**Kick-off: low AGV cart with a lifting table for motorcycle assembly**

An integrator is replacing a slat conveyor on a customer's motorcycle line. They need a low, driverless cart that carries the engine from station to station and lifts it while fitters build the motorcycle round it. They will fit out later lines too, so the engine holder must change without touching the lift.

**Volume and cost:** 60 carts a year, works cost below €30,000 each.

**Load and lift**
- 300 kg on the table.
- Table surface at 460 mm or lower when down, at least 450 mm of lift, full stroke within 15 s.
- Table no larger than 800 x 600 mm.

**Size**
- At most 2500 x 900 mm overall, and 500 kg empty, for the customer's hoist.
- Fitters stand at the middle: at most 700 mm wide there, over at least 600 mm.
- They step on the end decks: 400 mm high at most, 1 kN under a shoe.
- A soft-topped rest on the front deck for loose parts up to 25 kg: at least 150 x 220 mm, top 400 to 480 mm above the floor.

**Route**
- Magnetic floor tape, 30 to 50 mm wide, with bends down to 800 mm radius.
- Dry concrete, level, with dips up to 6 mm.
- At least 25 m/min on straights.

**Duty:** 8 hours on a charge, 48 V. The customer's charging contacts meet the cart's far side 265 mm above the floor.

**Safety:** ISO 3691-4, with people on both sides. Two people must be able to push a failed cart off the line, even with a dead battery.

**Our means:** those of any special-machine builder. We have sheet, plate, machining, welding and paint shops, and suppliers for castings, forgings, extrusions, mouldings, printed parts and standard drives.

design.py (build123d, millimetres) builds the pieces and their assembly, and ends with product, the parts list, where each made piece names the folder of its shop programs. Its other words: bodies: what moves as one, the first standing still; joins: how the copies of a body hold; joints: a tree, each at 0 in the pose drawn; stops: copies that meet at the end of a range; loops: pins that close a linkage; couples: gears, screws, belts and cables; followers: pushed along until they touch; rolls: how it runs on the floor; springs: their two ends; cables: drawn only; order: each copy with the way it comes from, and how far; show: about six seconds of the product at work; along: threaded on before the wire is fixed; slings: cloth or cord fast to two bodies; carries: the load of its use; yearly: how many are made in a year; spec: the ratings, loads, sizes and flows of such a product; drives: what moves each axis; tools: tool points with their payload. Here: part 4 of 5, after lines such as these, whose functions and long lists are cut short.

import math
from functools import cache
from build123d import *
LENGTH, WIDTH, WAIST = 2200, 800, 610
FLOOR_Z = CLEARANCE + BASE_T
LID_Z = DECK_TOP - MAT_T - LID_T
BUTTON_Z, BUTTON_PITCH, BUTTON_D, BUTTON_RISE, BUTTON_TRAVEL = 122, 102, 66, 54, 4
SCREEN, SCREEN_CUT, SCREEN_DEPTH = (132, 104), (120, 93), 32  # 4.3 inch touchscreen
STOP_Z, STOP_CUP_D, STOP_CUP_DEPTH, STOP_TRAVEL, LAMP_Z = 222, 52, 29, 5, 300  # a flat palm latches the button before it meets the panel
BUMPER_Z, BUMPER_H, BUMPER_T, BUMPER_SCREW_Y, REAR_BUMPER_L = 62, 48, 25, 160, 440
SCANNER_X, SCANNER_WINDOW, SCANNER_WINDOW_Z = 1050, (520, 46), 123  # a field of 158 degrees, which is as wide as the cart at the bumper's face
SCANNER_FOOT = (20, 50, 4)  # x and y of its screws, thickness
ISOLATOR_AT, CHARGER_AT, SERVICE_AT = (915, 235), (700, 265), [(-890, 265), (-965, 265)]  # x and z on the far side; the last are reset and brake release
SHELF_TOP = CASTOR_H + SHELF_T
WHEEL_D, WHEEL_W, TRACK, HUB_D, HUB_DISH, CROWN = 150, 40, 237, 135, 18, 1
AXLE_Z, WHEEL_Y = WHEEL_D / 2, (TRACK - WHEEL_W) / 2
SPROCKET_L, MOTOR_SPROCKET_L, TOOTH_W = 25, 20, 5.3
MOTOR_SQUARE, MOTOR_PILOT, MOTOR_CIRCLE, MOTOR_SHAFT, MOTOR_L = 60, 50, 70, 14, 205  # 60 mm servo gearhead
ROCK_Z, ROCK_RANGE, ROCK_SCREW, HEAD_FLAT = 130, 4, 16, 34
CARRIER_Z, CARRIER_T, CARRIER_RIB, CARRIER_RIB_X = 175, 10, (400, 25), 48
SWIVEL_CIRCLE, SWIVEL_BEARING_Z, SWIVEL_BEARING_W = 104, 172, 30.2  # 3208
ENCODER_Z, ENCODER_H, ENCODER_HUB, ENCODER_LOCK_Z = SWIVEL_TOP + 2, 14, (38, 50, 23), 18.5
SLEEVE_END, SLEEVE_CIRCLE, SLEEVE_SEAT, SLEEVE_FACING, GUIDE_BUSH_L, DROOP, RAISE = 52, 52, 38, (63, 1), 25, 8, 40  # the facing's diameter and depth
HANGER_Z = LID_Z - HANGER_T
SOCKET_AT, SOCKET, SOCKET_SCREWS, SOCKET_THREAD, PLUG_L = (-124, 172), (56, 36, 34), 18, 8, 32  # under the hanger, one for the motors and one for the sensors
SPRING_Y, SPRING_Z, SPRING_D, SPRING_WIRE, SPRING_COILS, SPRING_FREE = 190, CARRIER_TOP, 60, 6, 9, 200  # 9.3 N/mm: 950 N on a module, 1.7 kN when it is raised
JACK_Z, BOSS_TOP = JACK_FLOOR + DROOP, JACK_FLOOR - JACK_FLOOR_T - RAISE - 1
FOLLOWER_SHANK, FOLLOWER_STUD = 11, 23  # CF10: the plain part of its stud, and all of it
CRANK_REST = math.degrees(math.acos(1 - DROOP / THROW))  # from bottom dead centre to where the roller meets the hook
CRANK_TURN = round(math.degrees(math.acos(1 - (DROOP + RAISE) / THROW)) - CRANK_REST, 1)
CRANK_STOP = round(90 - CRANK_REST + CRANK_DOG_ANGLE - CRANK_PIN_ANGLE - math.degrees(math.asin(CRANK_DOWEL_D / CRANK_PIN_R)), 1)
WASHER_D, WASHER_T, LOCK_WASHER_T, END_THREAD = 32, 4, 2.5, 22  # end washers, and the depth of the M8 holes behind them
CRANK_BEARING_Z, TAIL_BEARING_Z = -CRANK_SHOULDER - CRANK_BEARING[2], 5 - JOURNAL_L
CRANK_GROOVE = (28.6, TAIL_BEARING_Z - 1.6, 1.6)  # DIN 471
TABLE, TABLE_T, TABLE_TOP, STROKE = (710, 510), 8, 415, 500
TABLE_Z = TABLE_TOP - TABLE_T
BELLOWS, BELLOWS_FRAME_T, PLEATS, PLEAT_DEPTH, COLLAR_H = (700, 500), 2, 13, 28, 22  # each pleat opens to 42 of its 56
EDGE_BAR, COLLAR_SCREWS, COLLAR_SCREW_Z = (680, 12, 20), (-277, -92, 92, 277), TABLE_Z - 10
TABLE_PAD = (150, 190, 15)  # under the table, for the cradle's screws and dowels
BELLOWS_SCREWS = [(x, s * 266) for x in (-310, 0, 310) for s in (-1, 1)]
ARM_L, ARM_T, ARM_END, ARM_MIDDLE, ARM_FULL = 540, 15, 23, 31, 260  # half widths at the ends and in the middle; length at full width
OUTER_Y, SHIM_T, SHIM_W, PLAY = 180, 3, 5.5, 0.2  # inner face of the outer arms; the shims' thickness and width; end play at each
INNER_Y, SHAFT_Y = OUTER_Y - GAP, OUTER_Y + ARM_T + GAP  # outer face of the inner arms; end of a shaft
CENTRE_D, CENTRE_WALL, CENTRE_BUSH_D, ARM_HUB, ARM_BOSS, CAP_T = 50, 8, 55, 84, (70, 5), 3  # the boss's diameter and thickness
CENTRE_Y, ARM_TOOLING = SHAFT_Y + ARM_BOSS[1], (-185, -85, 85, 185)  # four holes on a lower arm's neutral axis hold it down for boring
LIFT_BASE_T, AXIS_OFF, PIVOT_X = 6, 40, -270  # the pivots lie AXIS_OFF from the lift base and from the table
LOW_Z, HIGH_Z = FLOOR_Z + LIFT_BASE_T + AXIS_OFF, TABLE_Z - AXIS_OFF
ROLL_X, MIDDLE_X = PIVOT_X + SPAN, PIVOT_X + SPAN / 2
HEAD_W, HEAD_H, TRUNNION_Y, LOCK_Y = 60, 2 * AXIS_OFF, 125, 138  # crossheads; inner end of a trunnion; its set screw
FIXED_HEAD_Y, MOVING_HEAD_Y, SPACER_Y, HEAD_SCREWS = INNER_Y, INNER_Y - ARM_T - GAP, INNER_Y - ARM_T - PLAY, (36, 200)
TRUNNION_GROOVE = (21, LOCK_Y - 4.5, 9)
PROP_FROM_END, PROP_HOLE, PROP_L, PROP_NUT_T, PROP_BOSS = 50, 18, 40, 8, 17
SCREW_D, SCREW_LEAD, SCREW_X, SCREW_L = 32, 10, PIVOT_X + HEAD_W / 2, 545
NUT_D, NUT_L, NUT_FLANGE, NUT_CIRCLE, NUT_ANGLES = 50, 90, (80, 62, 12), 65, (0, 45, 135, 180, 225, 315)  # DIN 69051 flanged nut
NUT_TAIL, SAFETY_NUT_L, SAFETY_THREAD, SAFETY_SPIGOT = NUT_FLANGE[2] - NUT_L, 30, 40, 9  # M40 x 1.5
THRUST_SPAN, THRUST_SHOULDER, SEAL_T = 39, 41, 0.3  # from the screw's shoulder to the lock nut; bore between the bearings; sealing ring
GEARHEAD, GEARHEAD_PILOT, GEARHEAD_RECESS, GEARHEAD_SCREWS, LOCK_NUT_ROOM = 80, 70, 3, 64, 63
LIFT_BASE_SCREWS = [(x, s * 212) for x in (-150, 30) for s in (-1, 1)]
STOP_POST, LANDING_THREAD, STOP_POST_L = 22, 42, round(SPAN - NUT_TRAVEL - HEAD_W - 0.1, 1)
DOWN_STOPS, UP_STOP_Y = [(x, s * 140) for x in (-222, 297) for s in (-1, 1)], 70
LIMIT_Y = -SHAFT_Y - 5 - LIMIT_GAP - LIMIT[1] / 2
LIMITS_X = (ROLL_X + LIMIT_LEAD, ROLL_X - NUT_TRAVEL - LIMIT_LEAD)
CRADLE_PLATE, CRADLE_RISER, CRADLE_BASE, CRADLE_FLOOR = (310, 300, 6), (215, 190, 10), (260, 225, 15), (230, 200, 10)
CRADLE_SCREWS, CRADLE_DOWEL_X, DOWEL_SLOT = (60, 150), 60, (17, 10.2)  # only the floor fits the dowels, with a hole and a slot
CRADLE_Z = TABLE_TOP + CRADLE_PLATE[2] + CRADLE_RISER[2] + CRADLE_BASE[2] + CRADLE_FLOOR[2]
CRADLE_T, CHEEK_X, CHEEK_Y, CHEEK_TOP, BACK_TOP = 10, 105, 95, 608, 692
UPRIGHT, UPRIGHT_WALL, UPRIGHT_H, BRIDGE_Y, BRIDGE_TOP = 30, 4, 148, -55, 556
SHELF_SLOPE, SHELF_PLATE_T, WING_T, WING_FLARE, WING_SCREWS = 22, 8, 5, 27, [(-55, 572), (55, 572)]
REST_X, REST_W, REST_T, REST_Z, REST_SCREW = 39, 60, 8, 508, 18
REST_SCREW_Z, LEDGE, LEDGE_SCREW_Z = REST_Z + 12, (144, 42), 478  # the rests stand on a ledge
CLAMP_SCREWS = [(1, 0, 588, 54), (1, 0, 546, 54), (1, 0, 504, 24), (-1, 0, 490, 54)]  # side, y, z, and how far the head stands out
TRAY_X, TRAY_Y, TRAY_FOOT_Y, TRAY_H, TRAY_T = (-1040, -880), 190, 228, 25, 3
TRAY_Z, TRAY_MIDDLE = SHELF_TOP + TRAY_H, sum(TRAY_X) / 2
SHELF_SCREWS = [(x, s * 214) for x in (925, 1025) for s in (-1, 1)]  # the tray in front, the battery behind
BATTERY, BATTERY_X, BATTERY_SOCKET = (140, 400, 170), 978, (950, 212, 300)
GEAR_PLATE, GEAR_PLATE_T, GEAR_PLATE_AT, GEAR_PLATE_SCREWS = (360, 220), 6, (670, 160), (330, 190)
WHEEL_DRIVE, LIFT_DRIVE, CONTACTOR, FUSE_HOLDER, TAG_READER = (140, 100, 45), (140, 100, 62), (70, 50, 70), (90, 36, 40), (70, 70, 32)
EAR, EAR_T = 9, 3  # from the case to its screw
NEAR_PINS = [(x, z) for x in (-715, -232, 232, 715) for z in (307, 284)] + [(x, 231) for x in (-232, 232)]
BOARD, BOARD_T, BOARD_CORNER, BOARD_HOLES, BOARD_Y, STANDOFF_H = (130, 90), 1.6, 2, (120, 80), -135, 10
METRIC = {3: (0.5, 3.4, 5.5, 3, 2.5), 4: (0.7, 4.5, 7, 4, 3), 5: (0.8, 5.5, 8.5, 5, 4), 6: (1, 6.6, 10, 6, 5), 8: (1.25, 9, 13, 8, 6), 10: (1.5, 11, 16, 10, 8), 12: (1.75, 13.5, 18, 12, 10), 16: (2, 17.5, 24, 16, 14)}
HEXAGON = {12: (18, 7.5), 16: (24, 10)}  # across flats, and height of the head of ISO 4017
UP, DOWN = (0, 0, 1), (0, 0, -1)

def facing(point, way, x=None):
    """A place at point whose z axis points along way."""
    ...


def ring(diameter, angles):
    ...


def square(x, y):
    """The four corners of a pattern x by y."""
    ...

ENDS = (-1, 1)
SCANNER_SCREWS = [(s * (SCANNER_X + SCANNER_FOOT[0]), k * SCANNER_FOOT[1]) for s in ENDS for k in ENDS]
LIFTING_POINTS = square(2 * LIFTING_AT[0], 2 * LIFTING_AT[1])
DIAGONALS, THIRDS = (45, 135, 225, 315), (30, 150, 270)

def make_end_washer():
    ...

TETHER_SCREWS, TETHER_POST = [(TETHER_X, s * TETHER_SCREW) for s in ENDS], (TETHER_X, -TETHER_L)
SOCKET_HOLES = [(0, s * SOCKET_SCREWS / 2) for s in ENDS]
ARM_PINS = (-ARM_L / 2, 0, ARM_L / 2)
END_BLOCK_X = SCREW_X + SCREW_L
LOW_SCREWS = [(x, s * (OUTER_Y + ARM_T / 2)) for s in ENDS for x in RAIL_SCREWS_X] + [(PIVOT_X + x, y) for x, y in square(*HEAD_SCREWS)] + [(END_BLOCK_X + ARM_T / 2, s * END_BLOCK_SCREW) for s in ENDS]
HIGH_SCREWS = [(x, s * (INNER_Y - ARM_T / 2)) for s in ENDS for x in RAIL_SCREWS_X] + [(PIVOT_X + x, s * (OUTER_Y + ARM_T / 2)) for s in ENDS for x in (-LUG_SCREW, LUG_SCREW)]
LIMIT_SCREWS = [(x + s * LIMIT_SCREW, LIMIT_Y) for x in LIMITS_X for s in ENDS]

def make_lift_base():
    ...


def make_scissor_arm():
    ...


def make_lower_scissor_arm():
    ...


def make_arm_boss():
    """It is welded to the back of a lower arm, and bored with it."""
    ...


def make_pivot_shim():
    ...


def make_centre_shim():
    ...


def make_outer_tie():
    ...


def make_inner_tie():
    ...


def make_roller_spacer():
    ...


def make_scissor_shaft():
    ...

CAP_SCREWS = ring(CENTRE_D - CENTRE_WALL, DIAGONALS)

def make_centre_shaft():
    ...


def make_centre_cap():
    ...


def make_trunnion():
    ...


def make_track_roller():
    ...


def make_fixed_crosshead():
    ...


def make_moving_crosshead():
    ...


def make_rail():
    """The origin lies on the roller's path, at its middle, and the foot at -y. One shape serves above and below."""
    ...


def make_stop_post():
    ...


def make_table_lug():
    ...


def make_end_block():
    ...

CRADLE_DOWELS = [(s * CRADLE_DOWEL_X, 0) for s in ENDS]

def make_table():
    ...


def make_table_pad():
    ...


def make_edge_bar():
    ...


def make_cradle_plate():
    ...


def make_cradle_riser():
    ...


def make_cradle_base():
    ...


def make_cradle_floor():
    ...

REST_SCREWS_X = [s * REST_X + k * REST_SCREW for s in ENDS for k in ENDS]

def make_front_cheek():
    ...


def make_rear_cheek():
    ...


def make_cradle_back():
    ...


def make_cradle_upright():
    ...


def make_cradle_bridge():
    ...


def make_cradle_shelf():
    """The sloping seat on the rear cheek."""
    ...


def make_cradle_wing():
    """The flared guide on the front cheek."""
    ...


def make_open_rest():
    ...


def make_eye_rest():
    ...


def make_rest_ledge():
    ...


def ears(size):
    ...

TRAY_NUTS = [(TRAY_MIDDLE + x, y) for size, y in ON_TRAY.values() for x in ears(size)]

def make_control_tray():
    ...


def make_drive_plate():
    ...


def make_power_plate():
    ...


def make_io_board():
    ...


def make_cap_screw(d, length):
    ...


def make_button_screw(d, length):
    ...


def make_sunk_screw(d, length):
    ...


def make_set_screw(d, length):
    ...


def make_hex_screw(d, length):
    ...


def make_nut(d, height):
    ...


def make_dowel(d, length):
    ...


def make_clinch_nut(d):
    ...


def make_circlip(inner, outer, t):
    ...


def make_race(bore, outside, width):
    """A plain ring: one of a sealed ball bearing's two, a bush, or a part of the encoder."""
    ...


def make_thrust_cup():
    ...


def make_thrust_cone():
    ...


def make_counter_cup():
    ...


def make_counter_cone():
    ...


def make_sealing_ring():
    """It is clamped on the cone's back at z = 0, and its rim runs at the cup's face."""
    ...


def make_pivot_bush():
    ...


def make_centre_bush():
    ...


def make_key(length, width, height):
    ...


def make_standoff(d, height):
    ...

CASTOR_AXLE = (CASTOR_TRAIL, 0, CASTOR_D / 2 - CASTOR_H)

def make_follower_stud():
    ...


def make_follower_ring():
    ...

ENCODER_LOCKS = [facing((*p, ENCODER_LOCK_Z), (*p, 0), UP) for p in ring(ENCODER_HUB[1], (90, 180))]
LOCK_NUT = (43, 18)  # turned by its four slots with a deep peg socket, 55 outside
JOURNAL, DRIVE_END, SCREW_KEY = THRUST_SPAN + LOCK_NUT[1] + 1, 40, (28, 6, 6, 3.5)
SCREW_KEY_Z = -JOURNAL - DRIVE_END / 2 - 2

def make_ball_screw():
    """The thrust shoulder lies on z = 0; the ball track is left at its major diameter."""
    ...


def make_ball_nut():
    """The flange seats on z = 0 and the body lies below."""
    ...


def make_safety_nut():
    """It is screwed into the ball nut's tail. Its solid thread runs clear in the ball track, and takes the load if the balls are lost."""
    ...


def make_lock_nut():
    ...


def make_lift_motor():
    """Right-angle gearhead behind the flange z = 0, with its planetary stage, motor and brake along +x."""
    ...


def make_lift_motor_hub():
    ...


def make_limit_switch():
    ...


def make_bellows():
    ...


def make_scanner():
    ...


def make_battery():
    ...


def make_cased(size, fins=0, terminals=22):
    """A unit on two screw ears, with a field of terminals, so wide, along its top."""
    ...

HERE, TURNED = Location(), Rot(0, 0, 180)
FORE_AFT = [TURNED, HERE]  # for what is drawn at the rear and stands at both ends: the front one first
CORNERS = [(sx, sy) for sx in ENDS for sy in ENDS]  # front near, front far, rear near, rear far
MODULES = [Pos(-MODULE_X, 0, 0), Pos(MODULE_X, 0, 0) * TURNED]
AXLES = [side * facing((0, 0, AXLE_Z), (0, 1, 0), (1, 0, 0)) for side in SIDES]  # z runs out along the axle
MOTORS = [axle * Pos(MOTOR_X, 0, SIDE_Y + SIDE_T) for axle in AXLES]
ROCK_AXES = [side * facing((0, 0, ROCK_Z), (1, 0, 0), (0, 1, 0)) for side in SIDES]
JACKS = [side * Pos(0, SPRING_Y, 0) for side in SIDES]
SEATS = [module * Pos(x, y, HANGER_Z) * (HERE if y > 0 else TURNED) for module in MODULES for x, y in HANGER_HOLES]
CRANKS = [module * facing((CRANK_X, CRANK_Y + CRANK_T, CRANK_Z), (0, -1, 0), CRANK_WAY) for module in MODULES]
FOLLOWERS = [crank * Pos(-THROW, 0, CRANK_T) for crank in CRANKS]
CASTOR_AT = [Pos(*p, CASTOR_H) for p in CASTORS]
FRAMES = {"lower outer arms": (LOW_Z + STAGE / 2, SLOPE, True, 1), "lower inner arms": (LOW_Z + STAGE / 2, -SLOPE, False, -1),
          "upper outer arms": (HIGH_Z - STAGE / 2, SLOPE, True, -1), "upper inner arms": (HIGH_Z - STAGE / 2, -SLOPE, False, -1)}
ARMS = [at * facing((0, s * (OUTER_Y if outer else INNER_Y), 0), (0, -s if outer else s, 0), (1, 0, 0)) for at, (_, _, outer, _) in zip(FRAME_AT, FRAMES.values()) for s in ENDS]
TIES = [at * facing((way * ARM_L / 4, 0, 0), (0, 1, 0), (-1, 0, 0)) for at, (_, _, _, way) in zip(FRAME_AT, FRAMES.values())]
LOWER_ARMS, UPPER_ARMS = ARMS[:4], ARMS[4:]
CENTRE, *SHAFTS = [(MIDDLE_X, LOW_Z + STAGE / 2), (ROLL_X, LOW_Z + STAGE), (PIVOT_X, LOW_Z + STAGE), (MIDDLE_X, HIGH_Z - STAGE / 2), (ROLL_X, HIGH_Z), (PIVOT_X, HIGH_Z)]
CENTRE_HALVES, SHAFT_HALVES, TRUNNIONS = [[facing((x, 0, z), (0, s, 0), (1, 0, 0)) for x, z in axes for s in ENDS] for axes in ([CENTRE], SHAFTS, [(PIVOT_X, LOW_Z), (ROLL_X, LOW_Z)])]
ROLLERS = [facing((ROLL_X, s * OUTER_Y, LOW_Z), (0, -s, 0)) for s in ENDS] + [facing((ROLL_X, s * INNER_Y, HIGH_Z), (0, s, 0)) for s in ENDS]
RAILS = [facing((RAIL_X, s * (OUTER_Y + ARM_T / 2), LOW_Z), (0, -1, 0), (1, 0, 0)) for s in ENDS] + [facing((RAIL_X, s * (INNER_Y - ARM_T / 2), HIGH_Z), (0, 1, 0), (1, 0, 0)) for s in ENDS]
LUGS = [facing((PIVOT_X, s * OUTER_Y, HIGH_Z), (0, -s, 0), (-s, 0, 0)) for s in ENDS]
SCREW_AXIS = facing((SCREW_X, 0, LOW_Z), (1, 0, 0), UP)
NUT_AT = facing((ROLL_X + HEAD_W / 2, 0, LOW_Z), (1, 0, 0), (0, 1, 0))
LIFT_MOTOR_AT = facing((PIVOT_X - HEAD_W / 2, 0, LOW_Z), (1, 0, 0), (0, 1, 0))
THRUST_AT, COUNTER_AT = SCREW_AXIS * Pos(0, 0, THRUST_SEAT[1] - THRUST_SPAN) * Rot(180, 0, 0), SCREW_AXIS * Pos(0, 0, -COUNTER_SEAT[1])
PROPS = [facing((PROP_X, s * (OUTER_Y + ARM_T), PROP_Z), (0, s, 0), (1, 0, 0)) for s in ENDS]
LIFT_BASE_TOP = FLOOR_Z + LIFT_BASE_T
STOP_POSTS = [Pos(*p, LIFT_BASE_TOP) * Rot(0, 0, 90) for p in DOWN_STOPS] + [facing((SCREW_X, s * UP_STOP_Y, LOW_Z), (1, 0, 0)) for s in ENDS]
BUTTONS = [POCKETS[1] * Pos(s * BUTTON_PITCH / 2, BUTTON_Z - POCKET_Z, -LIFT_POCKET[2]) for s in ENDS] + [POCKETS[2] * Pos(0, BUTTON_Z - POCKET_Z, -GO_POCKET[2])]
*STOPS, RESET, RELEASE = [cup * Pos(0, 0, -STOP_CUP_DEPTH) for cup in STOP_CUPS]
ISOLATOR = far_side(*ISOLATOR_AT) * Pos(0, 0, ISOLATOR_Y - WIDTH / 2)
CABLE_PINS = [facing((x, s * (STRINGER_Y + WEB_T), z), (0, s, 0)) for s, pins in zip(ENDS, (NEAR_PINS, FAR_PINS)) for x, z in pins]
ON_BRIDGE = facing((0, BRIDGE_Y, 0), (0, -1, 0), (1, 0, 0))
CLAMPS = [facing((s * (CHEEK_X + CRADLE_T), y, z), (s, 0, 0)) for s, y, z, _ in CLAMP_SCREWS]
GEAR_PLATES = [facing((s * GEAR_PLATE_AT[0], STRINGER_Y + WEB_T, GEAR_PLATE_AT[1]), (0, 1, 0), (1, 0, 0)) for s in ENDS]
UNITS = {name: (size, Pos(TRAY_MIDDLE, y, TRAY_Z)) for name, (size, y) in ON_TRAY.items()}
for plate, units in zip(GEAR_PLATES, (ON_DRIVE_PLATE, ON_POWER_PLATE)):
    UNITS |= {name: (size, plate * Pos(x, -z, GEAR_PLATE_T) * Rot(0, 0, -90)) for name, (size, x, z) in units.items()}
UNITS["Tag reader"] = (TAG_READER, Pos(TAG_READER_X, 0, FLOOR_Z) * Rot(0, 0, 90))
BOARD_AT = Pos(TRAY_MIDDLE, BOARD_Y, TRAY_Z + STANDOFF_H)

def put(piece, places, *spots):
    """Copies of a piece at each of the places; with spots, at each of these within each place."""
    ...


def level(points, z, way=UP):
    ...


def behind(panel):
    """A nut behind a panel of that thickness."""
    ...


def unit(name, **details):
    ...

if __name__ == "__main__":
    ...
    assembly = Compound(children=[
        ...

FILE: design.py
        *put(make_circlip(CRANK_GROOVE[0], 34.4, 1.5), CRANKS, (0, 0, TAIL_BEARING_Z - 1.5)),  # Crank circlip
        *put(make_follower_stud(), FOLLOWERS),  # Cam follower stud
        *put(make_follower_ring(), FOLLOWERS),  # Cam follower ring

        HERE * make_lift_base(),  # Lift base-1
        *put(make_cap_screw(6, 12), level(LIFT_BASE_SCREWS, LIFT_BASE_TOP)),  # Lift base screw
        *put(make_sunk_screw(6, 20), level(LOW_SCREWS, FLOOR_Z, DOWN)),  # Lower lift screw
        Pos(PIVOT_X, 0, LOW_Z) * make_fixed_crosshead(),  # Fixed crosshead-1
        Pos(ROLL_X, 0, LOW_Z) * make_moving_crosshead(),  # Moving crosshead-1
        SCREW_AXIS * make_ball_screw(),  # Ball screw-1
        NUT_AT * make_ball_nut(),  # Ball nut-1
        NUT_AT * Pos(0, 0, NUT_TAIL) * make_safety_nut(),  # Safety nut-1
        *put(make_cap_screw(8, 25), [NUT_AT], *level(ring(NUT_CIRCLE, NUT_ANGLES), NUT_FLANGE[2])),  # Ball nut screw
        THRUST_AT * make_thrust_cup(),  # Thrust bearing cup-1
        THRUST_AT * make_thrust_cone(),  # Thrust bearing cone-1
        COUNTER_AT * make_counter_cup(),  # Counter bearing cup-1
        COUNTER_AT * make_counter_cone(),  # Counter bearing cone-1
        SCREW_AXIS * Pos(0, 0, -SEAL_T) * make_sealing_ring(),  # Sealing ring-1
        SCREW_AXIS * behind(THRUST_SPAN) * make_lock_nut(),  # Lock nut-1
        SCREW_AXIS * facing((10 - SCREW_KEY[3], 0, SCREW_KEY_Z), (1, 0, 0), UP) * make_key(*SCREW_KEY[:3]),  # Screw key-1
        facing((END_BLOCK_X + ARM_T, 0, LOW_Z), (1, 0, 0), (0, 1, 0)) * make_end_block(),  # End block-1
        SCREW_AXIS * Pos(0, 0, SCREW_L) * make_race(33.8, 52, 15),  # End bearing outer ring-1
        SCREW_AXIS * Pos(0, 0, SCREW_L) * make_race(25, 33.6, 15),  # End bearing inner ring-1
        SCREW_AXIS * Pos(0, 0, SCREW_L + 15) * make_circlip(23.9, 29.5, 1.2),  # End circlip-1
        LIFT_MOTOR_AT * make_lift_motor(),  # Lift motor-1
        LIFT_MOTOR_AT * make_lift_motor_hub(),  # Lift motor hub-1
        *put(make_cap_screw(6, 90), [LIFT_MOTOR_AT], *level(square(GEARHEAD_SCREWS, GEARHEAD_SCREWS), -GEARHEAD, DOWN)),  # Lift motor screw
        *put(make_lower_scissor_arm(), LOWER_ARMS),  # Lower scissor arm
        *put(make_arm_boss(), LOWER_ARMS, behind(ARM_T)),  # Arm boss
        *put(make_scissor_arm(), UPPER_ARMS),  # Scissor arm
        *put(make_outer_tie(), TIES[0::2]),  # Outer tie
        *put(make_inner_tie(), TIES[1::2]),  # Inner tie
        *put(make_pivot_bush(), ARMS, *[(x, 0, -ARM_T) for x in ARM_PINS[::2]]),  # Arm bush
        *put(make_pivot_bush(), UPPER_ARMS, (0, 0, -ARM_T)),  # Arm bush
        *put(make_centre_bush(), LOWER_ARMS, behind(0)),  # Centre bush
        CENTRE_HALVES[1] * make_centre_shaft(),  # Centre shaft-1
        *put(make_centre_shim(), CENTRE_HALVES, (0, 0, INNER_Y), (0, 0, CENTRE_Y - SHIM_T)),  # Centre shim
        *put(make_centre_cap(), CENTRE_HALVES, (0, 0, CENTRE_Y)),  # Centre cap
        *put(make_cap_screw(4, 10), CENTRE_HALVES, *level(CAP_SCREWS, CENTRE_Y + CAP_T)),  # Centre cap screw
        *put(make_scissor_shaft(), [facing((x, 0, z), (0, 1, 0)) for x, z in SHAFTS]),  # Scissor shaft
        *put(make_pivot_shim(), SHAFT_HALVES + TRUNNIONS, (0, 0, INNER_Y), (0, 0, SHAFT_Y - SHIM_T)),  # Pivot shim
        *put(make_pivot_shim(), TRUNNIONS[2:], (0, 0, MOVING_HEAD_Y)),  # Pivot shim
        *put(make_end_washer(), SHAFT_HALVES, (0, 0, SHAFT_Y)),  # End washer
        *put(make_button_screw(8, 20), SHAFT_HALVES, (0, 0, SHAFT_Y + WASHER_T)),  # Shaft screw
        *put(make_trunnion(), TRUNNIONS),  # Trunnion
        *put(make_set_screw(8, 25), [Pos(x, s * LOCK_Y, LOW_Z + TRUNNION_GROOVE[0] / 2 + 25) for x in (PIVOT_X, ROLL_X) for s in ENDS]),  # Trunnion set screw
        *put(make_track_roller(), ROLLERS),  # Track roller
        *put(make_pivot_bush(), ROLLERS, (0, 0, -ARM_T)),  # Roller bush
        facing((ROLL_X, 0, HIGH_Z), (0, 1, 0)) * make_roller_spacer(),  # Roller spacer-1
        *put(make_rail(), RAILS),  # Rail
        *put(make_hex_screw(16, PROP_L), PROPS, (0, 0, PROP_L - ARM_T)),  # Prop screw
        *put(make_nut(16, PROP_NUT_T), PROPS),  # Prop nut
        *put(make_table_lug(), LUGS),  # Table lug
        *put(make_pivot_bush(), LUGS, (0, 0, -ARM_T)),  # Lug bush
        *put(make_stop_post(), STOP_POSTS),  # Stop post
        *put(make_sunk_screw(8, 20), level(DOWN_STOPS, FLOOR_Z, DOWN)),  # Stop post screw
        *put(make_set_screw(8, 25), STOP_POSTS[len(DOWN_STOPS):], (0, 0, 13)),  # Stop post stud
        *put(make_hex_screw(12, 80), STOP_POSTS[:len(DOWN_STOPS)], (0, 0, TABLE_Z - LIFT_BASE_TOP - HEXAGON[12][1])),  # Landing screw
        *put(make_nut(12, 10.8), STOP_POSTS[:len(DOWN_STOPS)], (0, 0, STOP_POST_L)),  # Landing nut
        *put(make_limit_switch(), level([(x, LIMIT_Y) for x in LIMITS_X], LIFT_BASE_TOP)),  # Limit switch
        *put(make_cap_screw(4, 8), level(LIMIT_SCREWS, LIFT_BASE_TOP + EAR_T)),  # Limit switch screw

        HERE * make_bellows(),  # Bellows-1
        *put(make_button_screw(4, 6), level(BELLOWS_SCREWS, LID_Z + BELLOWS_FRAME_T)),  # Bellows screw
        Pos(0, 0, TABLE_Z) * make_table(),  # Table-1
        Pos(0, 0, TABLE_Z - TABLE_PAD[2]) * make_table_pad(),  # Table pad-1
        *put(make_edge_bar(), [TURNED, HERE], (0, BELLOWS[1] / 2 - 2 - EDGE_BAR[1] / 2, COLLAR_SCREW_Z)),  # Edge bar
        *put(make_button_screw(5, 10), [TURNED, HERE], *[facing((x, BELLOWS[1] / 2, COLLAR_SCREW_Z), (0, 1, 0)) for x in COLLAR_SCREWS]),  # Collar screw
        *put(make_sunk_screw(6, 20), level(HIGH_SCREWS, TABLE_TOP)),  # Table screw
        Pos(0, 0, TABLE_TOP) * make_cradle_plate(),  # Cradle plate-1
        Pos(0, 0, TABLE_TOP + CRADLE_PLATE[2]) * make_cradle_riser(),  # Cradle riser-1
        Pos(0, 0, CRADLE_Z - CRADLE_FLOOR[2] - CRADLE_BASE[2]) * make_cradle_base(),  # Cradle base-1
        Pos(0, 0, CRADLE_Z - CRADLE_FLOOR[2]) * make_cradle_floor(),  # Cradle floor-1
        *put(make_dowel(10, 50), level(CRADLE_DOWELS, TABLE_Z)),  # Cradle dowel
        *put(make_cap_screw(12, 65), level(square(*CRADLE_SCREWS), CRADLE_Z)),  # Cradle screw
        facing((-CHEEK_X - CRADLE_T, 0, 0), (1, 0, 0), (0, 1, 0)) * make_front_cheek(),  # Front cheek-1
        facing((CHEEK_X, 0, 0), (1, 0, 0), (0, 1, 0)) * make_rear_cheek(),  # Rear cheek-1
        facing((0, CHEEK_Y + 5, 0), (0, -1, 0), (1, 0, 0)) * make_cradle_back(),  # Cradle back-1
        ON_BRIDGE * Pos(0, 0, -CRADLE_T) * make_cradle_bridge(),  # Cradle bridge-1
        *put(make_cradle_upright(), level([(s * (CHEEK_X - UPRIGHT / 2), UPRIGHT / 2 - CHEEK_Y) for s in ENDS], CRADLE_Z)),  # Cradle upright
        Pos(0, -CHEEK_Y, CHEEK_TOP) * Rot(SHELF_SLOPE, 0, 0) * make_cradle_shelf(),  # Cradle shelf-1
        HERE * make_cradle_wing(),  # Cradle wing-1
        *put(make_cap_screw(8, 14), [facing((-CHEEK_X - CRADLE_T - WING_T, y, z), (-1, 0, 0)) for y, z in WING_SCREWS]),  # Wing screw
        ON_BRIDGE * Pos(-REST_X, 0, 0) * make_open_rest(),  # Open rest-1
        ON_BRIDGE * Pos(REST_X, 0, 0) * make_eye_rest(),  # Eye rest-1
        *put(make_cap_screw(6, 16), [ON_BRIDGE], *[(x, REST_SCREW_Z, REST_T) for x in REST_SCREWS_X]),  # Rest screw
        ON_BRIDGE * make_rest_ledge(),  # Rest ledge-1
        *put(make_cap_screw(6, 16), [ON_BRIDGE], *[(x, LEDGE_SCREW_Z, REST_T) for x in REST_SCREWS_X]),  # Ledge screw
        *put(make_hex_screw(12, 80), [clamp * Pos(0, 0, out) for clamp, (*_, out) in zip(CLAMPS, CLAMP_SCREWS)]),  # Clamp screw
        *put(make_nut(12, 10.8), CLAMPS),  # Clamp nut

        HERE * make_control_tray(),  # Control tray-1
        *put(make_clinch_nut(4), level(TRAY_NUTS, TRAY_Z - TRAY_T, DOWN)),  # Tray clinch nut
        *put(make_cap_screw(6, 10), [TURNED], *level(SHELF_SCREWS, SHELF_TOP + TRAY_T)),  # Tray screw
        GEAR_PLATES[0] * make_drive_plate(),  # Drive plate-1
        GEAR_PLATES[1] * make_power_plate(),  # Power plate-1
        *put(make_cap_screw(4, 10), GEAR_PLATES, *level(square(*GEAR_PLATE_SCREWS), GEAR_PLATE_T)),  # Gear plate screw
        unit("Controller", terminals=44),  # Controller-1
        unit("Safety relay", terminals=78),  # Safety relay-1
        unit("Converter"),  # Converter-1
        unit("Radio"),  # Radio-1
        *put(make_cased(WHEEL_DRIVE, 4), [UNITS[name][1] for name in ("Front wheel drive", "Rear wheel drive")]),  # Wheel drive
        unit("Lift drive", fins=4),  # Lift drive-1
        unit("Brake chopper"),  # Brake chopper-1
        unit("Distributor"),  # Distributor-1
        unit("Precharge unit"),  # Precharge unit-1
        *put(make_cased(CONTACTOR), [UNITS[name][1] for name in ("First contactor", "Second contactor")]),  # Contactor
        unit("Fuse holder"),  # Fuse holder-1
        unit("Tag reader"),  # Tag reader-1
        *put(make_cap_screw(4, 8), [place * Pos(x, 0, EAR_T) for size, place in UNITS.values() for x in ears(size)]),  # Unit screw
        BOARD_AT * make_io_board(),  # IO board-1
        *put(make_standoff(3, STANDOFF_H), [BOARD_AT], *level(square(*BOARD_HOLES), -STANDOFF_H)),  # Standoff
        *put(make_cap_screw(3, 6), [BOARD_AT], *level(square(*BOARD_HOLES), BOARD_T)),  # Board screw
        *put(make_scanner(), FORE_AFT, (SCANNER_X, 0, FLOOR_Z)),  # Scanner
        *put(make_cap_screw(5, 10), level(SCANNER_SCREWS, FLOOR_Z + SCANNER_FOOT[2])),  # Scanner screw
        Pos(BATTERY_X, 0, SHELF_TOP) * make_battery(),  # Battery-1
        *put(make_cap_screw(6, 12), level(SHELF_SCREWS, SHELF_TOP + 4)),  # Battery screw
    ])


# ================================================================ pieces
S235, S355, C45, DC01, STAINLESS = "mild steel S235", "structural steel S355", "steel C45", "steel DC01", "stainless steel 304"
TOUGH, WEAR_PLATE, SHEET_ALLOY, PLATE_ALLOY = "alloy steel 42CrMo4", "wear steel 450 HB", "aluminium 5052-H32", "aluminium 6061-T6"  # 42CrMo4 as sold, at 30 HRC
ACETAL, SPRING_STRIP = "acetal (POM)", "stainless spring steel 301"
WHITE, BLACK, DARK, BEIGE, ZINC, OILED = "#e9e6dc paint", "#1b1b1c paint", "#333436 paint", "#c4bfae paint", "zinc steel", "blackened steel"
MADE = {  # material and finish: the pieces that have them
    (S235, DARK): ["Base plate", "Stringer", "Bulkhead", "End post", "Castor deck", "Deck frame", "Cable pin", "Deck rib", "Hanger seat", "Lifting pad", "Panel stud", "Isolator bracket"],
    (DC01, WHITE): ["Front near panel", "Front far panel", "Rear near panel", "Rear far panel", "Waist panel", "End panel"],
    (S235, WHITE): ["Stop cup"],
    (DC01, "#8d9092 paint"): ["Screen pocket", "Lift button pocket", "Go button pocket"],
    (SHEET_ALLOY, "aluminium"): ["Drive plate", "Power plate"],
    ("rubber", "#7f796d rubber"): ["Front mat", "Rear mat"],
    ("rubber", "black rubber"): ["Pad rubber"],
    (S235, BLACK): ["Pad foot", "Pad post", "Pad plate", "Saddle", "Saddle block", "Bogie side", "Bogie cross plate", "Lift base", "Jack boss", "Jack cup",
                    "Cradle riser", "Cradle floor", "Front cheek", "Rear cheek", "Cradle back", "Cradle bridge", "Cradle upright", "Cradle shelf", "Cradle wing", "Rest ledge"],
    (S355, BLACK): ["Carrier", "Carrier rib", "Hanger"],
    (STAINLESS, BLACK): ["Bogie nose"],  # welded with 309L wire
    (WEAR_PLATE, BLACK): ["Hook"],
    (S235, OILED): ["Wheel housing", "Wheel spacer", "Swivel housing", "Guide sleeve", "Table lug", "End block", "Roller spacer", "End washer", "Motor plate", "Post foot", "Centre cap"],
    (C45, OILED): ["Kingpin", "Rail", "Stop post"],
    (C45, "bright steel"): ["Rock pin", "Crank"],
    (C45, "ground steel"): ["Wheel shaft", "Track roller"],
    (TOUGH, OILED): ["Fixed crosshead", "Moving crosshead"],
    (TOUGH, "bright steel"): ["Trunnion"],
    (TOUGH, "ground steel"): ["Scissor shaft", "Guide post", "Centre shaft"],
    (S355, DARK): ["Scissor arm", "Outer tie", "Inner tie", "Lower scissor arm", "Arm boss"],
    (ACETAL, "white plastic"): ["Pivot shim", "Centre shim"],
    (SPRING_STRIP, "bright steel"): ["Encoder tether"],
    (DC01, ZINC): ["Chain guard", "Control tray"],
    ("spring steel", OILED): ["Spring"],
    (S235, BEIGE): ["Table", "Table pad", "Edge bar"],
    (PLATE_ALLOY, BEIGE): ["Cradle plate"],
    (PLATE_ALLOY, "aluminium"): ["Front lid", "Rear lid", "Crank block", "Cradle base"],
    (S355, ZINC): ["Open rest", "Eye rest"],
    ("FR4", "green plastic"): ["IO board"],
}
STANDARD = {  # the screws in the drive modules and the lift are set with medium thread-locker; the jack screws have a nylon locking patch
    "ISO4762 M3x6": ["Board screw", "Encoder screw"], "ISO4762 M4x6": ["Tether screw"], "ISO4762 M4x8": ["Unit screw", "Guard screw", "Limit switch screw"],
    "ISO4762 M4x10": ["Screen screw", "Gear plate screw", "Centre cap screw"], "ISO4762 M4x30": ["Sensor screw"], "ISO4762 M5x10": ["Charger screw", "Bumper screw", "Scanner screw"],
    "ISO4762 M5x12": ["Pad screw"], "ISO4762 M5x14": ["Rock pin screw", "Motor screw"], "ISO4762 M5x20": ["Raising motor screw", "Sleeve screw"],
    "ISO4762 M5x40": ["Isolator screw"], "ISO4762 M6x10": ["Tray screw"], "ISO4762 M6x12": ["Battery screw", "Lift base screw", "Motor plate screw"],
    "ISO4762 M6x16": ["Housing screw", "Swivel screw", "Rest screw", "Ledge screw"], "ISO4762 M6x90": ["Lift motor screw"],
    "ISO4762 M8x12": ["Castor screw"], "ISO4762 M8x14": ["Wing screw"], "ISO4762 M8x20": ["Wheel screw"],
    "ISO4762 M8x25": ["Ball nut screw"], "ISO4762 M12x65": ["Cradle screw"],
    "ISO7380 M4x6": ["Bellows screw"], "ISO7380 M5x8": ["Lid screw"], "ISO7380 M5x10": ["Collar screw", "Loop eye screw"], "ISO7380 M5x12": ["Saddle screw"],
    "ISO7380 M5x16": ["Block screw"], "ISO7380 M8x20": ["Shaft screw"],
    "ISO10642 M4x16": ["Socket screw"], "ISO10642 M5x12": ["Upper panel screw"], "ISO10642 M6x20": ["Lower lift screw", "Table screw"],
    "ISO10642 M6x25": ["Crank block screw"], "ISO10642 M8x20": ["Stop post screw"], "ISO10642 M8x25": ["Hanger screw"], "ISO10642 M10x30": ["Post top screw"],
    "ISO4026 M4x6": ["Encoder set screw"], "ISO4026 M5x8": ["Sprocket set screw"], "ISO4026 M8x25": ["Trunnion set screw", "Stop post stud"],
    "ISO4017 M12x80": ["Clamp screw", "Landing screw"], "ISO4017 M12x120": ["Jack screw"], "ISO4017 M16x40": ["Prop screw"],
    "ISO4032 M12": ["Clamp nut", "Landing nut"], "ISO4035 M16": ["Prop nut"], "CLINCH M4": ["Tray clinch nut"], "CLINCH M5": ["Upper clinch nut", "Pad clinch nut"],
    "ISO2338 10x50": ["Cradle dowel"],
    "BEARING 6205": ["Fixed bearing outer ring", "Fixed bearing inner ring", "End bearing outer ring", "End bearing inner ring"],
    "BEARING 6005": ["Floating bearing outer ring", "Floating bearing inner ring"],
}


def thread(d, start, end, male=False, pitch=None):
    return {"male": male, "d": d, "pitch": pitch or METRIC[d][0], "from": start, "to": end}


def threads(d, points, z, to):
    return [thread(d, (*p, z), (*p, to)) for p in points]


def sold(name, material, parts, **more):
    """The parts of a bought unit: for each its grams, its finish and its threads, if any."""
    return {part: {"bought": name, "material": material, "grams": grams, "finish": finish, **({"threads": rest[0]} if rest else {}), **more} for part, (grams, finish, *rest) in parts.items()}


NECK, NECK_NUT = [thread(22, (0, 0, -14), (0, 0, -0.5), True, 1.5)], [thread(22, (0, 0, 0), (0, 0, 5), pitch=1.5)]
BUMPER_THREADS = [thread(5, (LENGTH / 2, s * BUMPER_SCREW_Y, BUMPER_Z), (LENGTH / 2 + 12, s * BUMPER_SCREW_Y, BUMPER_Z)) for s in ENDS]
BOUGHT = [
    sold("heavy swivel castor, top plate 100 x 85, polyurethane wheel 125 x 37 on ball bearings, 155 high, 300 kg", ZINC,
         {"Castor plate": (350, ZINC), "Castor fork": (520, ZINC), "Castor wheel": (560, "grey plastic")}),
    sold("drive wheel 150 x 40, polyurethane 92 Shore A cast and bonded on an iron centre, bore 25 H7, keyway 8, 400 kg", "cast iron",
         {"Wheel hub": (1830, BLACK), "Wheel tread": (140, "#b8552a plastic")}),
    sold("servo gearmotor 48 V 200 W 3000 rpm, 60 mm, planetary gearbox 30:1, with safe sine encoder and power-off brake", "steel",
         {"Wheel motor": (2500, BLACK, threads(5, ring(MOTOR_CIRCLE, DIAGONALS), 0, -12)), "Wheel motor shaft": (110, "bright steel")}),
    sold("flat brushless motor 24 V 80 W 700 rpm on a planetary gearbox 72 mm, 100:1, 80 N m, flange 80, with driver, position sensor, damping resistor and plugs for power and bus", "steel",
         {"Raising motor": (3600, BLACK), "Raising motor shaft": (110, "bright steel")}),
    sold("servo gearmotor 48 V 750 W 3000 rpm, 80 mm, right-angle planetary gearbox 40:1, hollow shaft 20, with absolute encoder and power-off brake", "steel",
         {"Lift motor": (7400, BLACK), "Lift motor hub": (250, "bright steel")}),
    sold("ball screw and nut 32 x 10 with safety nut, thread 545 long, 47.1 kN", "bearing steel",
         {"Ball screw": (3650, "bright steel", [thread(25, (0, 0, -JOURNAL), (0, 0, -THRUST_SPAN), True, 1.5)]),
          "Ball nut": (935, "grey steel", [thread(SAFETY_THREAD, (0, 0, NUT_TAIL), (0, 0, NUT_TAIL + SAFETY_SPIGOT + 1), pitch=1.5)]),
          "Safety nut": (270, "grey steel", [thread(SAFETY_THREAD, (0, 0, 0), (0, 0, SAFETY_SPIGOT), True, 1.5)])}),
    sold("precision lock nut M25 x 1.5, 43 x 18, with axial locking screws, 115 kN", "steel", {"Lock nut": (125, OILED, [thread(25, (0, 0, 0), (0, 0, LOCK_NUT[1]), pitch=1.5)])}),
    sold("taper roller bearing 31305, 25 x 62 x 18.25", "bearing steel 100Cr6", {"Thrust bearing cup": (95, "ground steel"), "Thrust bearing cone": (165, "ground steel")}),
    sold("taper roller bearing 32005, 25 x 47 x 15", "bearing steel 100Cr6", {"Counter bearing cup": (36, "ground steel"), "Counter bearing cone": (74, "ground steel")}),
    sold("sheet steel sealing ring for the cup's face of a 32005", "steel", {"Sealing ring": (4, ZINC)}),
    sold("double-row angular contact ball bearing 3208-2RS, 40 x 80 x 30.2", "bearing steel 100Cr6", {"Swivel bearing outer ring": (390, "ground steel"), "Swivel bearing inner ring": (200, "ground steel")}),
    sold("cam follower CF10, 22 x 12, 36 long, stud M10 x 1.25", "bearing steel 100Cr6",
         {"Cam follower stud": (24, OILED, [thread(10, (0, 0, -FOLLOWER_STUD), (0, 0, -FOLLOWER_SHANK), True, 1.25)]), "Cam follower ring": (21, "ground steel")}),
    sold("wrapped composite bush 25 x 28 x 15", "steel", {name: (14, "grey steel") for name in ("Arm bush", "Roller bush", "Lug bush")}),
    sold("wrapped composite bush 50 x 55 x 20", "steel", {"Centre bush": (62, "grey steel")}),
    sold("flanged composite bush 20 x 23 x 16.5, flange 30", "steel", {"Rock bush": (16, "grey steel")}),
    sold("deep groove ball bearing 6007-2RS, 35 x 62 x 14", "bearing steel 100Cr6", {"Crank bearing outer ring": (100, "ground steel"), "Crank bearing inner ring": (55, "ground steel")}),
    sold("deep groove ball bearing 6906-2RS, 30 x 47 x 9", "bearing steel 100Cr6", {"Tail bearing outer ring": (30, "ground steel"), "Tail bearing inner ring": (19, "ground steel")}),
    sold("hex flange bolt M6 x 12, class 8.8, zinc plated, DIN 6921", "steel, class 8.8", {"Foot bolt": (7.5, ZINC, [thread(6, (0, 0, -2), (0, 0, -12), True)])}),
    sold("nylon P-clip 25 mm, 12 wide, M5, black", "PA6", {"Loop eye": (2.3, "black plastic")}),
    sold("slotted spring pin ISO 8752 10 x 45, heavy duty", "spring steel", {"Swivel dog": (17, OILED)}),
    sold("slotted spring pin ISO 8752 10 x 20, heavy duty", "spring steel", {"Swivel stop pin": (7.5, OILED)}),
    sold("hardened dowel pin 8 m6 x 24, steel, ISO 8734", "bearing steel 100Cr6", {"Crank dog": (9.4, "ground steel")}),
    sold("hardened dowel pin 8 m6 x 40, steel, ISO 8734", "bearing steel 100Cr6", {"Crank stop pin": (15.7, "ground steel")}),
    sold("wedge lock washer pair M8, 8.7 x 13.5 x 2.5", "steel", {"Wheel lock washer": (1.5, ZINC)}),
    sold("push-in cable bushing for a 28 mm bore, smooth inside", "PA6", {"Kingpin grommet": (2, "black plastic")}),
    sold("wrapped composite bush 25 x 28 x 25", "steel", {"Guide bush": (23, "grey steel")}),
    sold("shaft circlip DIN 471 25 x 1.2, groove 23.9 x 1.3", "spring steel", {"Shaft circlip": (1.8, OILED), "End circlip": (1.8, OILED)}, flexible=True),
    sold("shaft circlip DIN 471 30 x 1.5, groove 28.6 x 1.6", "spring steel", {"Crank circlip": (3.3, OILED)}, flexible=True),
    sold("shaft circlip DIN 471 40 x 1.75, groove 37.5 x 1.85", "spring steel", {"Kingpin circlip": (6, OILED)}, flexible=True),
    sold("bore circlip DIN 472 52 x 2, groove 55 x 2.15", "spring steel", {"Housing circlip": (8.8, OILED)}, flexible=True),
    sold("bore circlip DIN 472 80 x 2.5, groove 83.5 x 2.65", "spring steel", {"Swivel circlip": (22, OILED)}, flexible=True),
    sold("parallel key DIN6885 A 8 x 7 x 40, steel C45", C45, {"Wheel key": (17, "bright steel")}),
    sold("parallel key DIN6885 A 6 x 6 x 28, steel C45", C45, {"Screw key": (7.5, "bright steel")}),
    sold("sprocket 06B-1, 24 teeth, bore 25, keyway 8", C45, {"Wheel sprocket": (400, OILED)}),
    sold("sprocket 06B-1, 15 teeth, 20 long, bore 14, keyway 5", C45, {"Motor sprocket": (135, OILED, [thread(5, (17, 0, MOTOR_SPROCKET_L / 2), (9.3, 0, MOTOR_SPROCKET_L / 2))])}),
    sold("roller chain 06B-1, simplex, 44 pitches", "steel", {"Chain": (172, "grey steel")}),
    sold("hollow-shaft absolute encoder 24 V, bore 38, CANopen and a safe second channel", "aluminium",
         {"Swivel encoder": (190, BLACK, threads(3, TETHER_SCREWS, ENCODER_H, ENCODER_H - 8)),
          "Swivel encoder hub": (60, "aluminium", [thread(4, tuple(lock.position), tuple((lock * Pos(0, 0, -6)).position)) for lock in ENCODER_LOCKS])}),
    sold("keyed heavy-duty connector, 24 crimp contacts 16 A, latching, with cable glands", "PA6-GF30",
         {"Module socket": (90, "grey plastic", threads(4, SOCKET_HOLES, 0, -SOCKET_THREAD)), "Module plug": (80, "grey plastic")}),
    sold("magnetic guide sensor 24 V, 16 points, CANopen", "ABS", {"Guide sensor": (220, "black plastic")}),
    sold("inductive proximity switch 24 V PNP NC, side sensing, range 4, on a slotted foot", "PBT-GF30", {"Limit switch": (40, "#e2a410 plastic")}),
    sold("rectangular lift bellows 700 x 500, stroke 500, with end frames", "fabric", {"Bellows": (2400, "black fabric")}),
    sold("touchscreen 4.3 inch 24 V 3 W, RS-485, with fixing stirrup", "ABS",
         {"Touchscreen": (300, "#25272b plastic", threads(4, [(-45, 0), (45, 0)], -SCREEN_DEPTH, 10 - SCREEN_DEPTH)), "Touchscreen glass": (14, "#3f74c8 plastic")}),
    sold("stirrup clamp for a 4.3 inch touchscreen", ZINC, {"Screen clamp": (70, ZINC)}),
    sold("palm push button 22 mm, 66 mm head, momentary, 1 NO", "PA6", {"Palm button": (60, "black plastic", NECK), "Palm button head": (30, "#14603f plastic")}),
    sold("one-piece emergency stop button 22 mm, mushroom 40, key release, 2 NC", "PA6", {"Stop button": (42, "black plastic", NECK), "Stop button head": (14, "red plastic")}),
    sold("flat push button 22 mm, momentary, 1 NO", "PA6", {"Service button": (30, "black plastic", NECK), "Service button head": (3, "#23409a plastic")}),
    sold("two-pole battery isolator switch 58 V 150 A, flange 68, four M8 studs, on and off at each quarter turn", "PA6", {"Isolator": (290, "black plastic"), "Isolator knob": (20, "red plastic")}),
    sold("signal lamp 22 mm, LED 24 V 0.5 W", "PC", {"Lamp": (22, "#35d070 plastic", NECK)}),
    sold("panel buzzer 22 mm, 24 V 0.9 W", "PC", {"Buzzer": (20, "#c9c8c2 plastic", NECK)}),
    sold("flat antenna 2.4 and 5 GHz, 54 x 12, for a metal panel, neck M22, with coax lead", "ASA", {"Antenna": (45, "#d8d8d4 plastic", NECK)}),
    sold("hex lock nut M22x1.5, 27 across flats, 5 high", "PA6", {name: (2, "black plastic", NECK_NUT) for name in ("Button nut", "Stop nut", "Lamp nut", "Service nut", "Buzzer nut", "Antenna nut")}),
    sold("charging contact plate 2-pole 60 V 40 A, with blocking diode", "PA6", {"Charging contacts": (380, "black plastic", threads(5, [(-60, 0), (60, 0)], 0, 10))}),
    sold("safety edge 48 x 25 with mitred ends on an aluminium rail, 8k2", "rubber EPDM", {"Front bumper": (750, "black rubber", BUMPER_THREADS)}),
    sold("safety edge 48 x 25 on an aluminium rail, 8k2", "rubber EPDM", {"Rear bumper": (400, "black rubber", BUMPER_THREADS)}),
    sold("safety laser scanner 24 V 6 W, 270 degrees, two safe outputs, switched protective and warning fields, CANopen, on its foot", "aluminium", {"Scanner": (720, "#e2b410 paint")}),
    sold("lithium iron phosphate battery 48 V 40 Ah, 80 A, with protection circuit and thermistors", "steel", {"Battery": (19000, "#27405e paint")}),
    sold("vehicle controller 24 V 6 W, two CAN ports, RS-485, fused 24 V outlets to 4 A", "aluminium", {"Controller": (450, "#50555a paint")}),
    sold("programmable safety relay 24 V 6 W, 24 safe inputs, two 8k2 inputs, six encoder inputs for safe speed, direction and position, twenty-four 4 A outputs with delays", "PA6",
         {"Safety relay": (600, "#e2b410 plastic")}),
    sold("DC converter 48 V to 24 V 10 A 240 W", "aluminium", {"Converter": (320, "aluminium")}),
    sold("wireless LAN client 24 V 3 W, two antenna sockets", "ABS", {"Radio": (130, "#25272b plastic")}),
    sold("two-axis servo drive 48 V, 2 x 10 A, 2 x 20 A peak, CANopen, safe torque off, safely limited speed, brake outputs with their own supply and a release input", "aluminium", {"Wheel drive": (650, "#50555a paint")}),
    sold("servo drive 48 V 25 A, 50 A peak, CANopen, safe torque off, brake output with its own supply", "aluminium", {"Lift drive": (850, "#50555a paint")}),
    sold("DC contactor 48 V 100 A, M6 studs, mirror contact, coil 24 V 4 W", "PA6", {"Contactor": (400, "black plastic")}),
    sold("fuse holder with 60 A main fuse, 10 A converter fuse and 40 A charge fuse, 58 V, and a negative busbar, M6 studs", "PA6", {"Fuse holder": (130, "black plastic")}),
    sold("two-pole distribution block 58 V 100 A, M6 studs, with branch fuses of 25, 25 and 30 A", "PA6", {"Distributor": (190, "black plastic")}),

    sold("precharge unit 48 V: relay with 24 V coil, and resistor 22 ohm 50 W", "aluminium", {"Precharge unit": (90, "aluminium")}),
    sold("brake chopper 48 V, switching at 58 V, with resistor 3 ohm, 100 W, 1.1 kW peak", "aluminium", {"Brake chopper": (430, "aluminium")}),
    sold("RFID tag reader 24 V 2 W, RS-485", "ABS", {"Tag reader": (160, "#2f62b0 plastic")}),
    sold("brass board spacer M3 x 10, male and female", "brass",
         {"Standoff": (2.2, "brass", [thread(3, (0, 0, -0.5), (0, 0, -6), True), thread(3, (0, 0, STANDOFF_H), (0, 0, STANDOFF_H - 7))])}),
    sold("brass spacer M4 x 40, male and female", "brass",
         {"Tether post": (14.4, "brass", [thread(4, (0, 0, -1.05), (0, 0, -8), True), thread(4, (0, 0, 40), (0, 0, 32))])}),
]
PIECES = {name: {"folder": name.lower().replace(" ", "_"), "material": material, "finish": finish} for (material, finish), names in MADE.items() for name in names}
PIECES |= {name: {"bought": size} for size, names in STANDARD.items() for name in names}
PIECES |= {name: piece for parts in BOUGHT for name, piece in parts.items()}
for name, side in (("Front cheek", -1), ("Rear cheek", 1)):
    PIECES[name]["threads"] = threads(12, [(y, z) for s, y, z, _ in CLAMP_SCREWS if s == side], 0, CRADLE_T)
PIECES["Stop post"]["threads"] = [thread(8, (0, 0, 0), (0, 0, END_THREAD - 2)), thread(12, (0, 0, STOP_POST_L), (0, 0, STOP_POST_L - LANDING_THREAD + 3))]
PIECES["Wheel tread"]["material"] = "polyurethane"
for name in ("Table screw", "Lid screw", "Pad screw", "Collar screw", "Rest screw", "Ledge screw", "Cradle screw", "Clamp screw", "Clamp nut"):
    PIECES[name]["finish"] = ZINC


# ================================================================ bodies and joints
def of(k, *names):
    """The copies that belong to the k-th of several like groups; "Screw*4" has four in each."""
    counts = [(name.partition("*")[0], int(name.partition("*")[2] or 1)) for name in names]
    return [f"{name}-{k * n + i + 1}" for name, n in counts for i in range(n)]


def one(k, name):
    return f"{name}-{k + 1}"


def at(place, *point):
    return [round(v, 4) for v in (place * Pos(*point or (0, 0, 0))).position]


def way(place, local=UP):
    return [round(v, 6) for v in (place * Pos(*local)).position - place.position]


def joint(name, kind, on, moves, place, **more):
    return {"name": name, "type": kind, "on": on, "moves": moves, "at": at(place), "axis": way(place), **more}


def across(x, z):
    return facing((x, 0, z), (0, 1, 0))


ENDS_NAMED, CORNERS_NAMED = ("front", "rear"), ("front near", "front far", "rear near", "rear far")
WHEELS_NAMED, BUTTONS_NAMED = ("front far", "front near", "rear near", "rear far"), ("up button", "down button", "go button")
BODIES, JOINS, JOINTS, STOPS_MET, COUPLES, FOLLOWS, SPRINGS, DRIVES = {"frame": ["Base plate-1"]}, [], [], [], [], [], [], []


def join(how, first, *others):
    JOINS.extend([other, first, how] for other in others)


for m, end in enumerate(ENDS_NAMED):
    module = MODULES[m]
    join("weld", "Base plate-1", *of(m, "Stringer", "Bulkhead", "End post"))
    join("weld", one(m, "Castor deck"), one(m, "End post"), *of(0, "Stringer*2"))
    join("weld", one(m, "Stringer"), "Deck frame-1", *of(0, "Bulkhead*2"))
    join("weld", one(m, "Deck rib"), "Deck frame-1", *of(0, "Stringer*2"))
    BODIES[f"{end} carrier"] = of(m, "Carrier", "Carrier rib*2", "Hook", "Jack boss*2", "Swivel housing", "Swivel stop pin*2", "Swivel bearing outer ring", "Swivel circlip", "Swivel screw*4", "Swivel encoder",
                                  "Encoder screw*2", "Encoder tether", "Tether post", "Tether screw", "Guide sleeve*2", "Sleeve screw*6", "Guide bush*4")
    BODIES[f"{end} kingpin"] = of(m, "Kingpin", "Kingpin grommet", "Swivel dog", "Swivel bearing inner ring", "Kingpin circlip", "Swivel encoder hub", "Encoder set screw*2", "Rock bush*2")
    BODIES[f"{end} bogie"] = of(m, "Bogie side*2", "Bogie cross plate*2", "Bogie nose*2", "Wheel housing*2", "Housing screw*8", "Fixed bearing outer ring*2", "Floating bearing outer ring*2",
                                "Housing circlip*2", "Wheel motor*2", "Motor plate*2", "Motor screw*8", "Motor plate screw*8", "Chain*2",
                                "Chain guard*2", "Guard screw*4", "Guide sensor*2", "Sensor screw*4", "Rock pin*2", "Rock pin screw*4")
    BODIES[f"{end} crank"] = of(m, "Crank", "Crank dog", "Raising motor shaft", "Crank bearing inner ring", "Tail bearing inner ring", "Crank circlip", "Cam follower stud")
    BODIES[f"{end} crank roller"] = of(m, "Cam follower ring")
    join("weld", one(m, "Carrier"), *of(m, "Carrier rib*2", "Hook", "Jack boss*2"))
    join("weld", one(m, "Hanger"), *of(m, "Jack cup*2"))
    join("press", one(m, "Crank"), *of(m, "Crank dog", "Crank bearing inner ring", "Tail bearing inner ring"))
    join("press", one(m, "Crank block"), *of(m, "Crank stop pin", "Crank bearing outer ring"))
    join("press", one(m, "Kingpin"), *of(m, "Kingpin grommet", "Swivel dog", "Swivel bearing inner ring", "Rock bush*2"))
    join("press", one(m, "Swivel housing"), *of(m, "Swivel stop pin*2"))
    JOINTS += [
        joint(f"{end} suspension", "slide", "frame", f"{end} carrier", module * Pos(0, 0, CARRIER_Z), range=[-DROOP, RAISE + 1]),
        joint(f"{end} swivel", "hinge", f"{end} carrier", f"{end} kingpin", module * Pos(0, 0, SWIVEL_BEARING_Z), range=[-90, 90]),
        # The bogie rocks at any time on an uneven floor; on a level one only a raised bogie can
        joint(f"{end} rock", "hinge", f"{end} kingpin", f"{end} bogie", ROCK_AXES[2 * m], range=[-ROCK_RANGE, ROCK_RANGE], after={f"{end} raising": CRANK_TURN}),
        joint(f"{end} raising", "hinge", "frame", f"{end} crank", CRANKS[m] * Rot(180, 0, 0), range=[-round(CRANK_REST), CRANK_STOP]),
        joint(f"{end} crank roller", "hinge", f"{end} crank", f"{end} crank roller", FOLLOWERS[m]),
    ]
    STOPS_MET += [{"joint": f"{end} swivel", "at": s * 90, "between": [one(m, "Swivel dog"), of(m, "Swivel stop pin*2")[s > 0]]} for s in ENDS]
    STOPS_MET += [{"joint": f"{end} rock", "at": s * ROCK_RANGE, "between": [one(m, "Kingpin"), of(m, "Wheel housing*2")[s < 0]]} for s in ENDS]
    STOPS_MET += [{"joint": f"{end} suspension", "at": travel, "between": [one(2 * m, name), one(2 * m, "Jack cup")]} for travel, name in ((-DROOP, "Jack screw"), (RAISE + 1, "Jack boss"))]
    STOPS_MET.append({"joint": f"{end} raising", "at": CRANK_STOP, "between": of(m, "Crank dog", "Crank stop pin")})
    FOLLOWS.append({"joint": f"{end} suspension", "between": [one(m, "Hook"), one(m, "Cam follower ring")], "toward": -1})
    # Springs, weight and the sleeves' friction ask 56 N m at most (67 with the bushes at a friction of 0.24). The motor has no brake, and holds the raised module with half its torque.
    # Without current the springs turn it back with 20 N m or more, against 8 of drag, and set the braked wheels down in 1.5 s.
    DRIVES.append({"joint": f"{end} raising", "by": of(m, "Raising motor", "Raising motor shaft"), "rated": 80, "peak": 100, "speed": 30, "brake": False})

for k, wheel in enumerate(WHEELS_NAMED):
    end = ENDS_NAMED[k // 2]
    BODIES[f"{wheel} wheel"] = of(k, "Wheel tread", "Wheel hub", "Wheel shaft", "Fixed bearing inner ring", "Floating bearing inner ring", "Shaft circlip", "Wheel spacer", "Wheel key",
                                  "Wheel sprocket", "End washer", "Wheel lock washer", "Wheel screw")
    BODIES[f"{wheel} motor"] = of(k, "Wheel motor shaft", "Motor sprocket", "Sprocket set screw")
    join("weld", one(k, "Bogie side"), *of(k // 2, "Bogie cross plate*2", "Bogie nose*2"))
    join("press", one(k, "Wheel shaft"), *of(k, "Fixed bearing inner ring", "Floating bearing inner ring"))
    join("press", one(k, "Guide sleeve"), *of(k, "Guide bush*2"))
    JOINTS += [joint(f"{wheel} wheel", "hinge", f"{end} bogie", f"{wheel} wheel", AXLES[k] * Pos(0, 0, WHEEL_Y + WHEEL_W / 2)),
               joint(f"{wheel} motor", "hinge", f"{end} bogie", f"{wheel} motor", MOTORS[k])]
    COUPLES.append({"follows": f"{wheel} motor", "drive": f"{wheel} wheel", "between": of(k, "Motor sprocket", "Wheel sprocket"), "belt": one(k, "Chain")})
    DRIVES.append({"joint": f"{wheel} wheel", "by": of(k, "Wheel motor", "Wheel motor shaft"), "rated": 26, "peak": 60, "speed": 375, "brake": True})
    SPRINGS.append({"copy": one(k, "Spring"), "from": [f"{end} carrier", at(JACKS[k], 0, 0, SPRING_Z)], "to": ["frame", at(JACKS[k], 0, 0, HANGER_Z)]})
    # Run in, a jack screw lands on its cup's floor and draws the carrier up, with 2 N m at most; it has its whole travel only with the carrier raised.
    BODIES[f"{wheel} jack"] = of(k, "Jack screw")
    JOINTS.append(joint(f"{wheel} jack", "screw", f"{end} carrier", f"{wheel} jack", JACKS[k] * facing((0, 0, BOSS_TOP), DOWN), pitch=METRIC[12][0],
                        range=[0, math.floor(360 * (DROOP + RAISE) / METRIC[12][0])], after={f"{end} raising": CRANK_TURN}, holds_by=of(k, "Jack screw", "Jack boss")))

for k, name in enumerate(CORNERS_NAMED):
    BODIES |= {f"{name} castor fork": of(k, "Castor fork"), f"{name} castor wheel": of(k, "Castor wheel"), f"{name} stop": of(k, "Stop button head")}
    JOINTS += [joint(f"{name} castor swivel", "hinge", "frame", f"{name} castor fork", CASTOR_AT[k]),
               joint(f"{name} castor wheel", "hinge", f"{name} castor fork", f"{name} castor wheel", CASTOR_AT[k] * facing(CASTOR_AXLE, (0, 1, 0))),
               joint(f"{name} stop", "slide", "frame", f"{name} stop", STOPS[k], range=[-STOP_TRAVEL, 0], holds_by=of(k, "Stop button", "Stop button head"))]
for k, name in enumerate(BUTTONS_NAMED):
    BODIES[name] = of(k, "Palm button head")
    JOINTS.append(joint(name, "slide", "frame", name, BUTTONS[k], range=[-BUTTON_TRAVEL, 0], holds_by=of(k, "Palm button", "Palm button head")))
for k, (name, place) in enumerate((("reset button", RESET), ("release button", RELEASE))):
    BODIES[name] = of(k, "Service button head")
    JOINTS.append(joint(name, "slide", "frame", name, place, range=[-BUTTON_TRAVEL, 0], holds_by=of(k, "Service button", "Service button head")))
BODIES["isolator"] = ["Isolator knob-1"]
JOINTS.append(joint("isolator", "hinge", "frame", "isolator", ISOLATOR, holds_by=["Isolator-1", "Isolator knob-1"]))

PANELS = [f"{name.capitalize()} panel-1" for name in CORNERS_NAMED] + of(0, "Waist panel*2", "End panel*2")
for k, panel in enumerate(PANELS):
    join("press", panel, *of(k, "Upper clinch nut*2"))
    join("weld", "Base plate-1", *of(k, "Panel stud*2"))
for k, panel in enumerate([*PANELS[:len(CORNERS)], *["Front far panel-1"] * len(SERVICE_AT)]):
    join("weld", panel, one(k, "Stop cup"))
for k in range(len(CABLE_PINS)):
    join("weld", one(int(k >= len(NEAR_PINS)), "Stringer"), one(k, "Cable pin"))
for name, places in (("Hanger seat", SEATS), ("Lifting pad", level(LIFTING_POINTS, 0))):
    for k, place in enumerate(places):
        join("weld", one(int(place.position.Y > 0), "Stringer"), one(k, name))
join("weld", "Deck frame-1", *of(0, "Lifting pad*4"))
join("weld", "Castor deck-2", "Isolator bracket-1")
join("press", "Front lid-1", *of(0, "Pad clinch nut*4"))
join("press", "Control tray-1", *of(0, f"Tray clinch nut*{len(TRAY_NUTS)}"))
join("weld", PANELS[0], "Screen pocket-1", "Lift button pocket-1")
join("weld", PANELS[2], "Go button pocket-1")
join("glue", "Front lid-1", "Front mat-1")
join("glue", "Rear lid-1", "Rear mat-1")
join("weld", "Pad post-1", "Pad foot-1", "Pad plate-1")
join("glue", "Pad plate-1", "Pad rubber-1")


def pivot(k):
    """A scissor shaft with its screws, and its washers, which count on from those of the wheels."""
    return [one(k, "Scissor shaft"), *of(k + len(AXLES) // 2, "End washer*2"), *of(k, "Shaft screw*2")]


def shims(k):
    """Of the k-th pivot, the trunnions' after the shafts': near inner, near outer, far inner, far outer."""
    return of(k, "Pivot shim*4")


ARM_NAMES, TIE_NAMES = of(0, "Lower scissor arm*4", "Scissor arm*4"), ["Outer tie-1", "Inner tie-1", "Outer tie-2", "Inner tie-2"]
ARM_BUSHES = [[*of(k, "Arm bush*2"), middle] for k, middle in enumerate(of(0, "Centre bush*4") + of(len(ARMS) // 2, "Arm bush*4"))]
FIXED_SHIMS, MOVING_SHIMS, CROSSHEAD_SHIMS = shims(len(SHAFTS)), shims(len(SHAFTS) + 1), shims(len(SHAFTS) + 2)[:2]
# Each shaft floats with its shims in the bushes of both its frames, and is counted with one of them
for k, (name, shafts) in enumerate(zip(FRAMES, ((0,), (1,), (3,), (2, 4)))):
    arms = ARM_NAMES[2 * k:2 * k + 2]
    BODIES[name] = [*arms, *ARM_BUSHES[2 * k], *ARM_BUSHES[2 * k + 1], TIE_NAMES[k], *[copy for shaft in shafts for copy in pivot(shaft) + shims(shaft)]]
    join("weld", TIE_NAMES[k], *arms)
for arm, bushes in zip(ARM_NAMES, ARM_BUSHES):
    join("press", arm, *bushes)
for k in range(len(LOWER_ARMS)):
    BODIES[list(FRAMES)[k // 2]].append(one(k, "Arm boss"))
    join("weld", ARM_NAMES[k], one(k, "Arm boss"))
    join("press", one(k, "Arm boss"), one(k, "Centre bush"))
BODIES["lower outer arms"] += of(0, "Centre shaft", "Centre shim*4", "Centre cap*2", "Centre cap screw*8")
BODIES["upper outer arms"].append("Roller spacer-1")
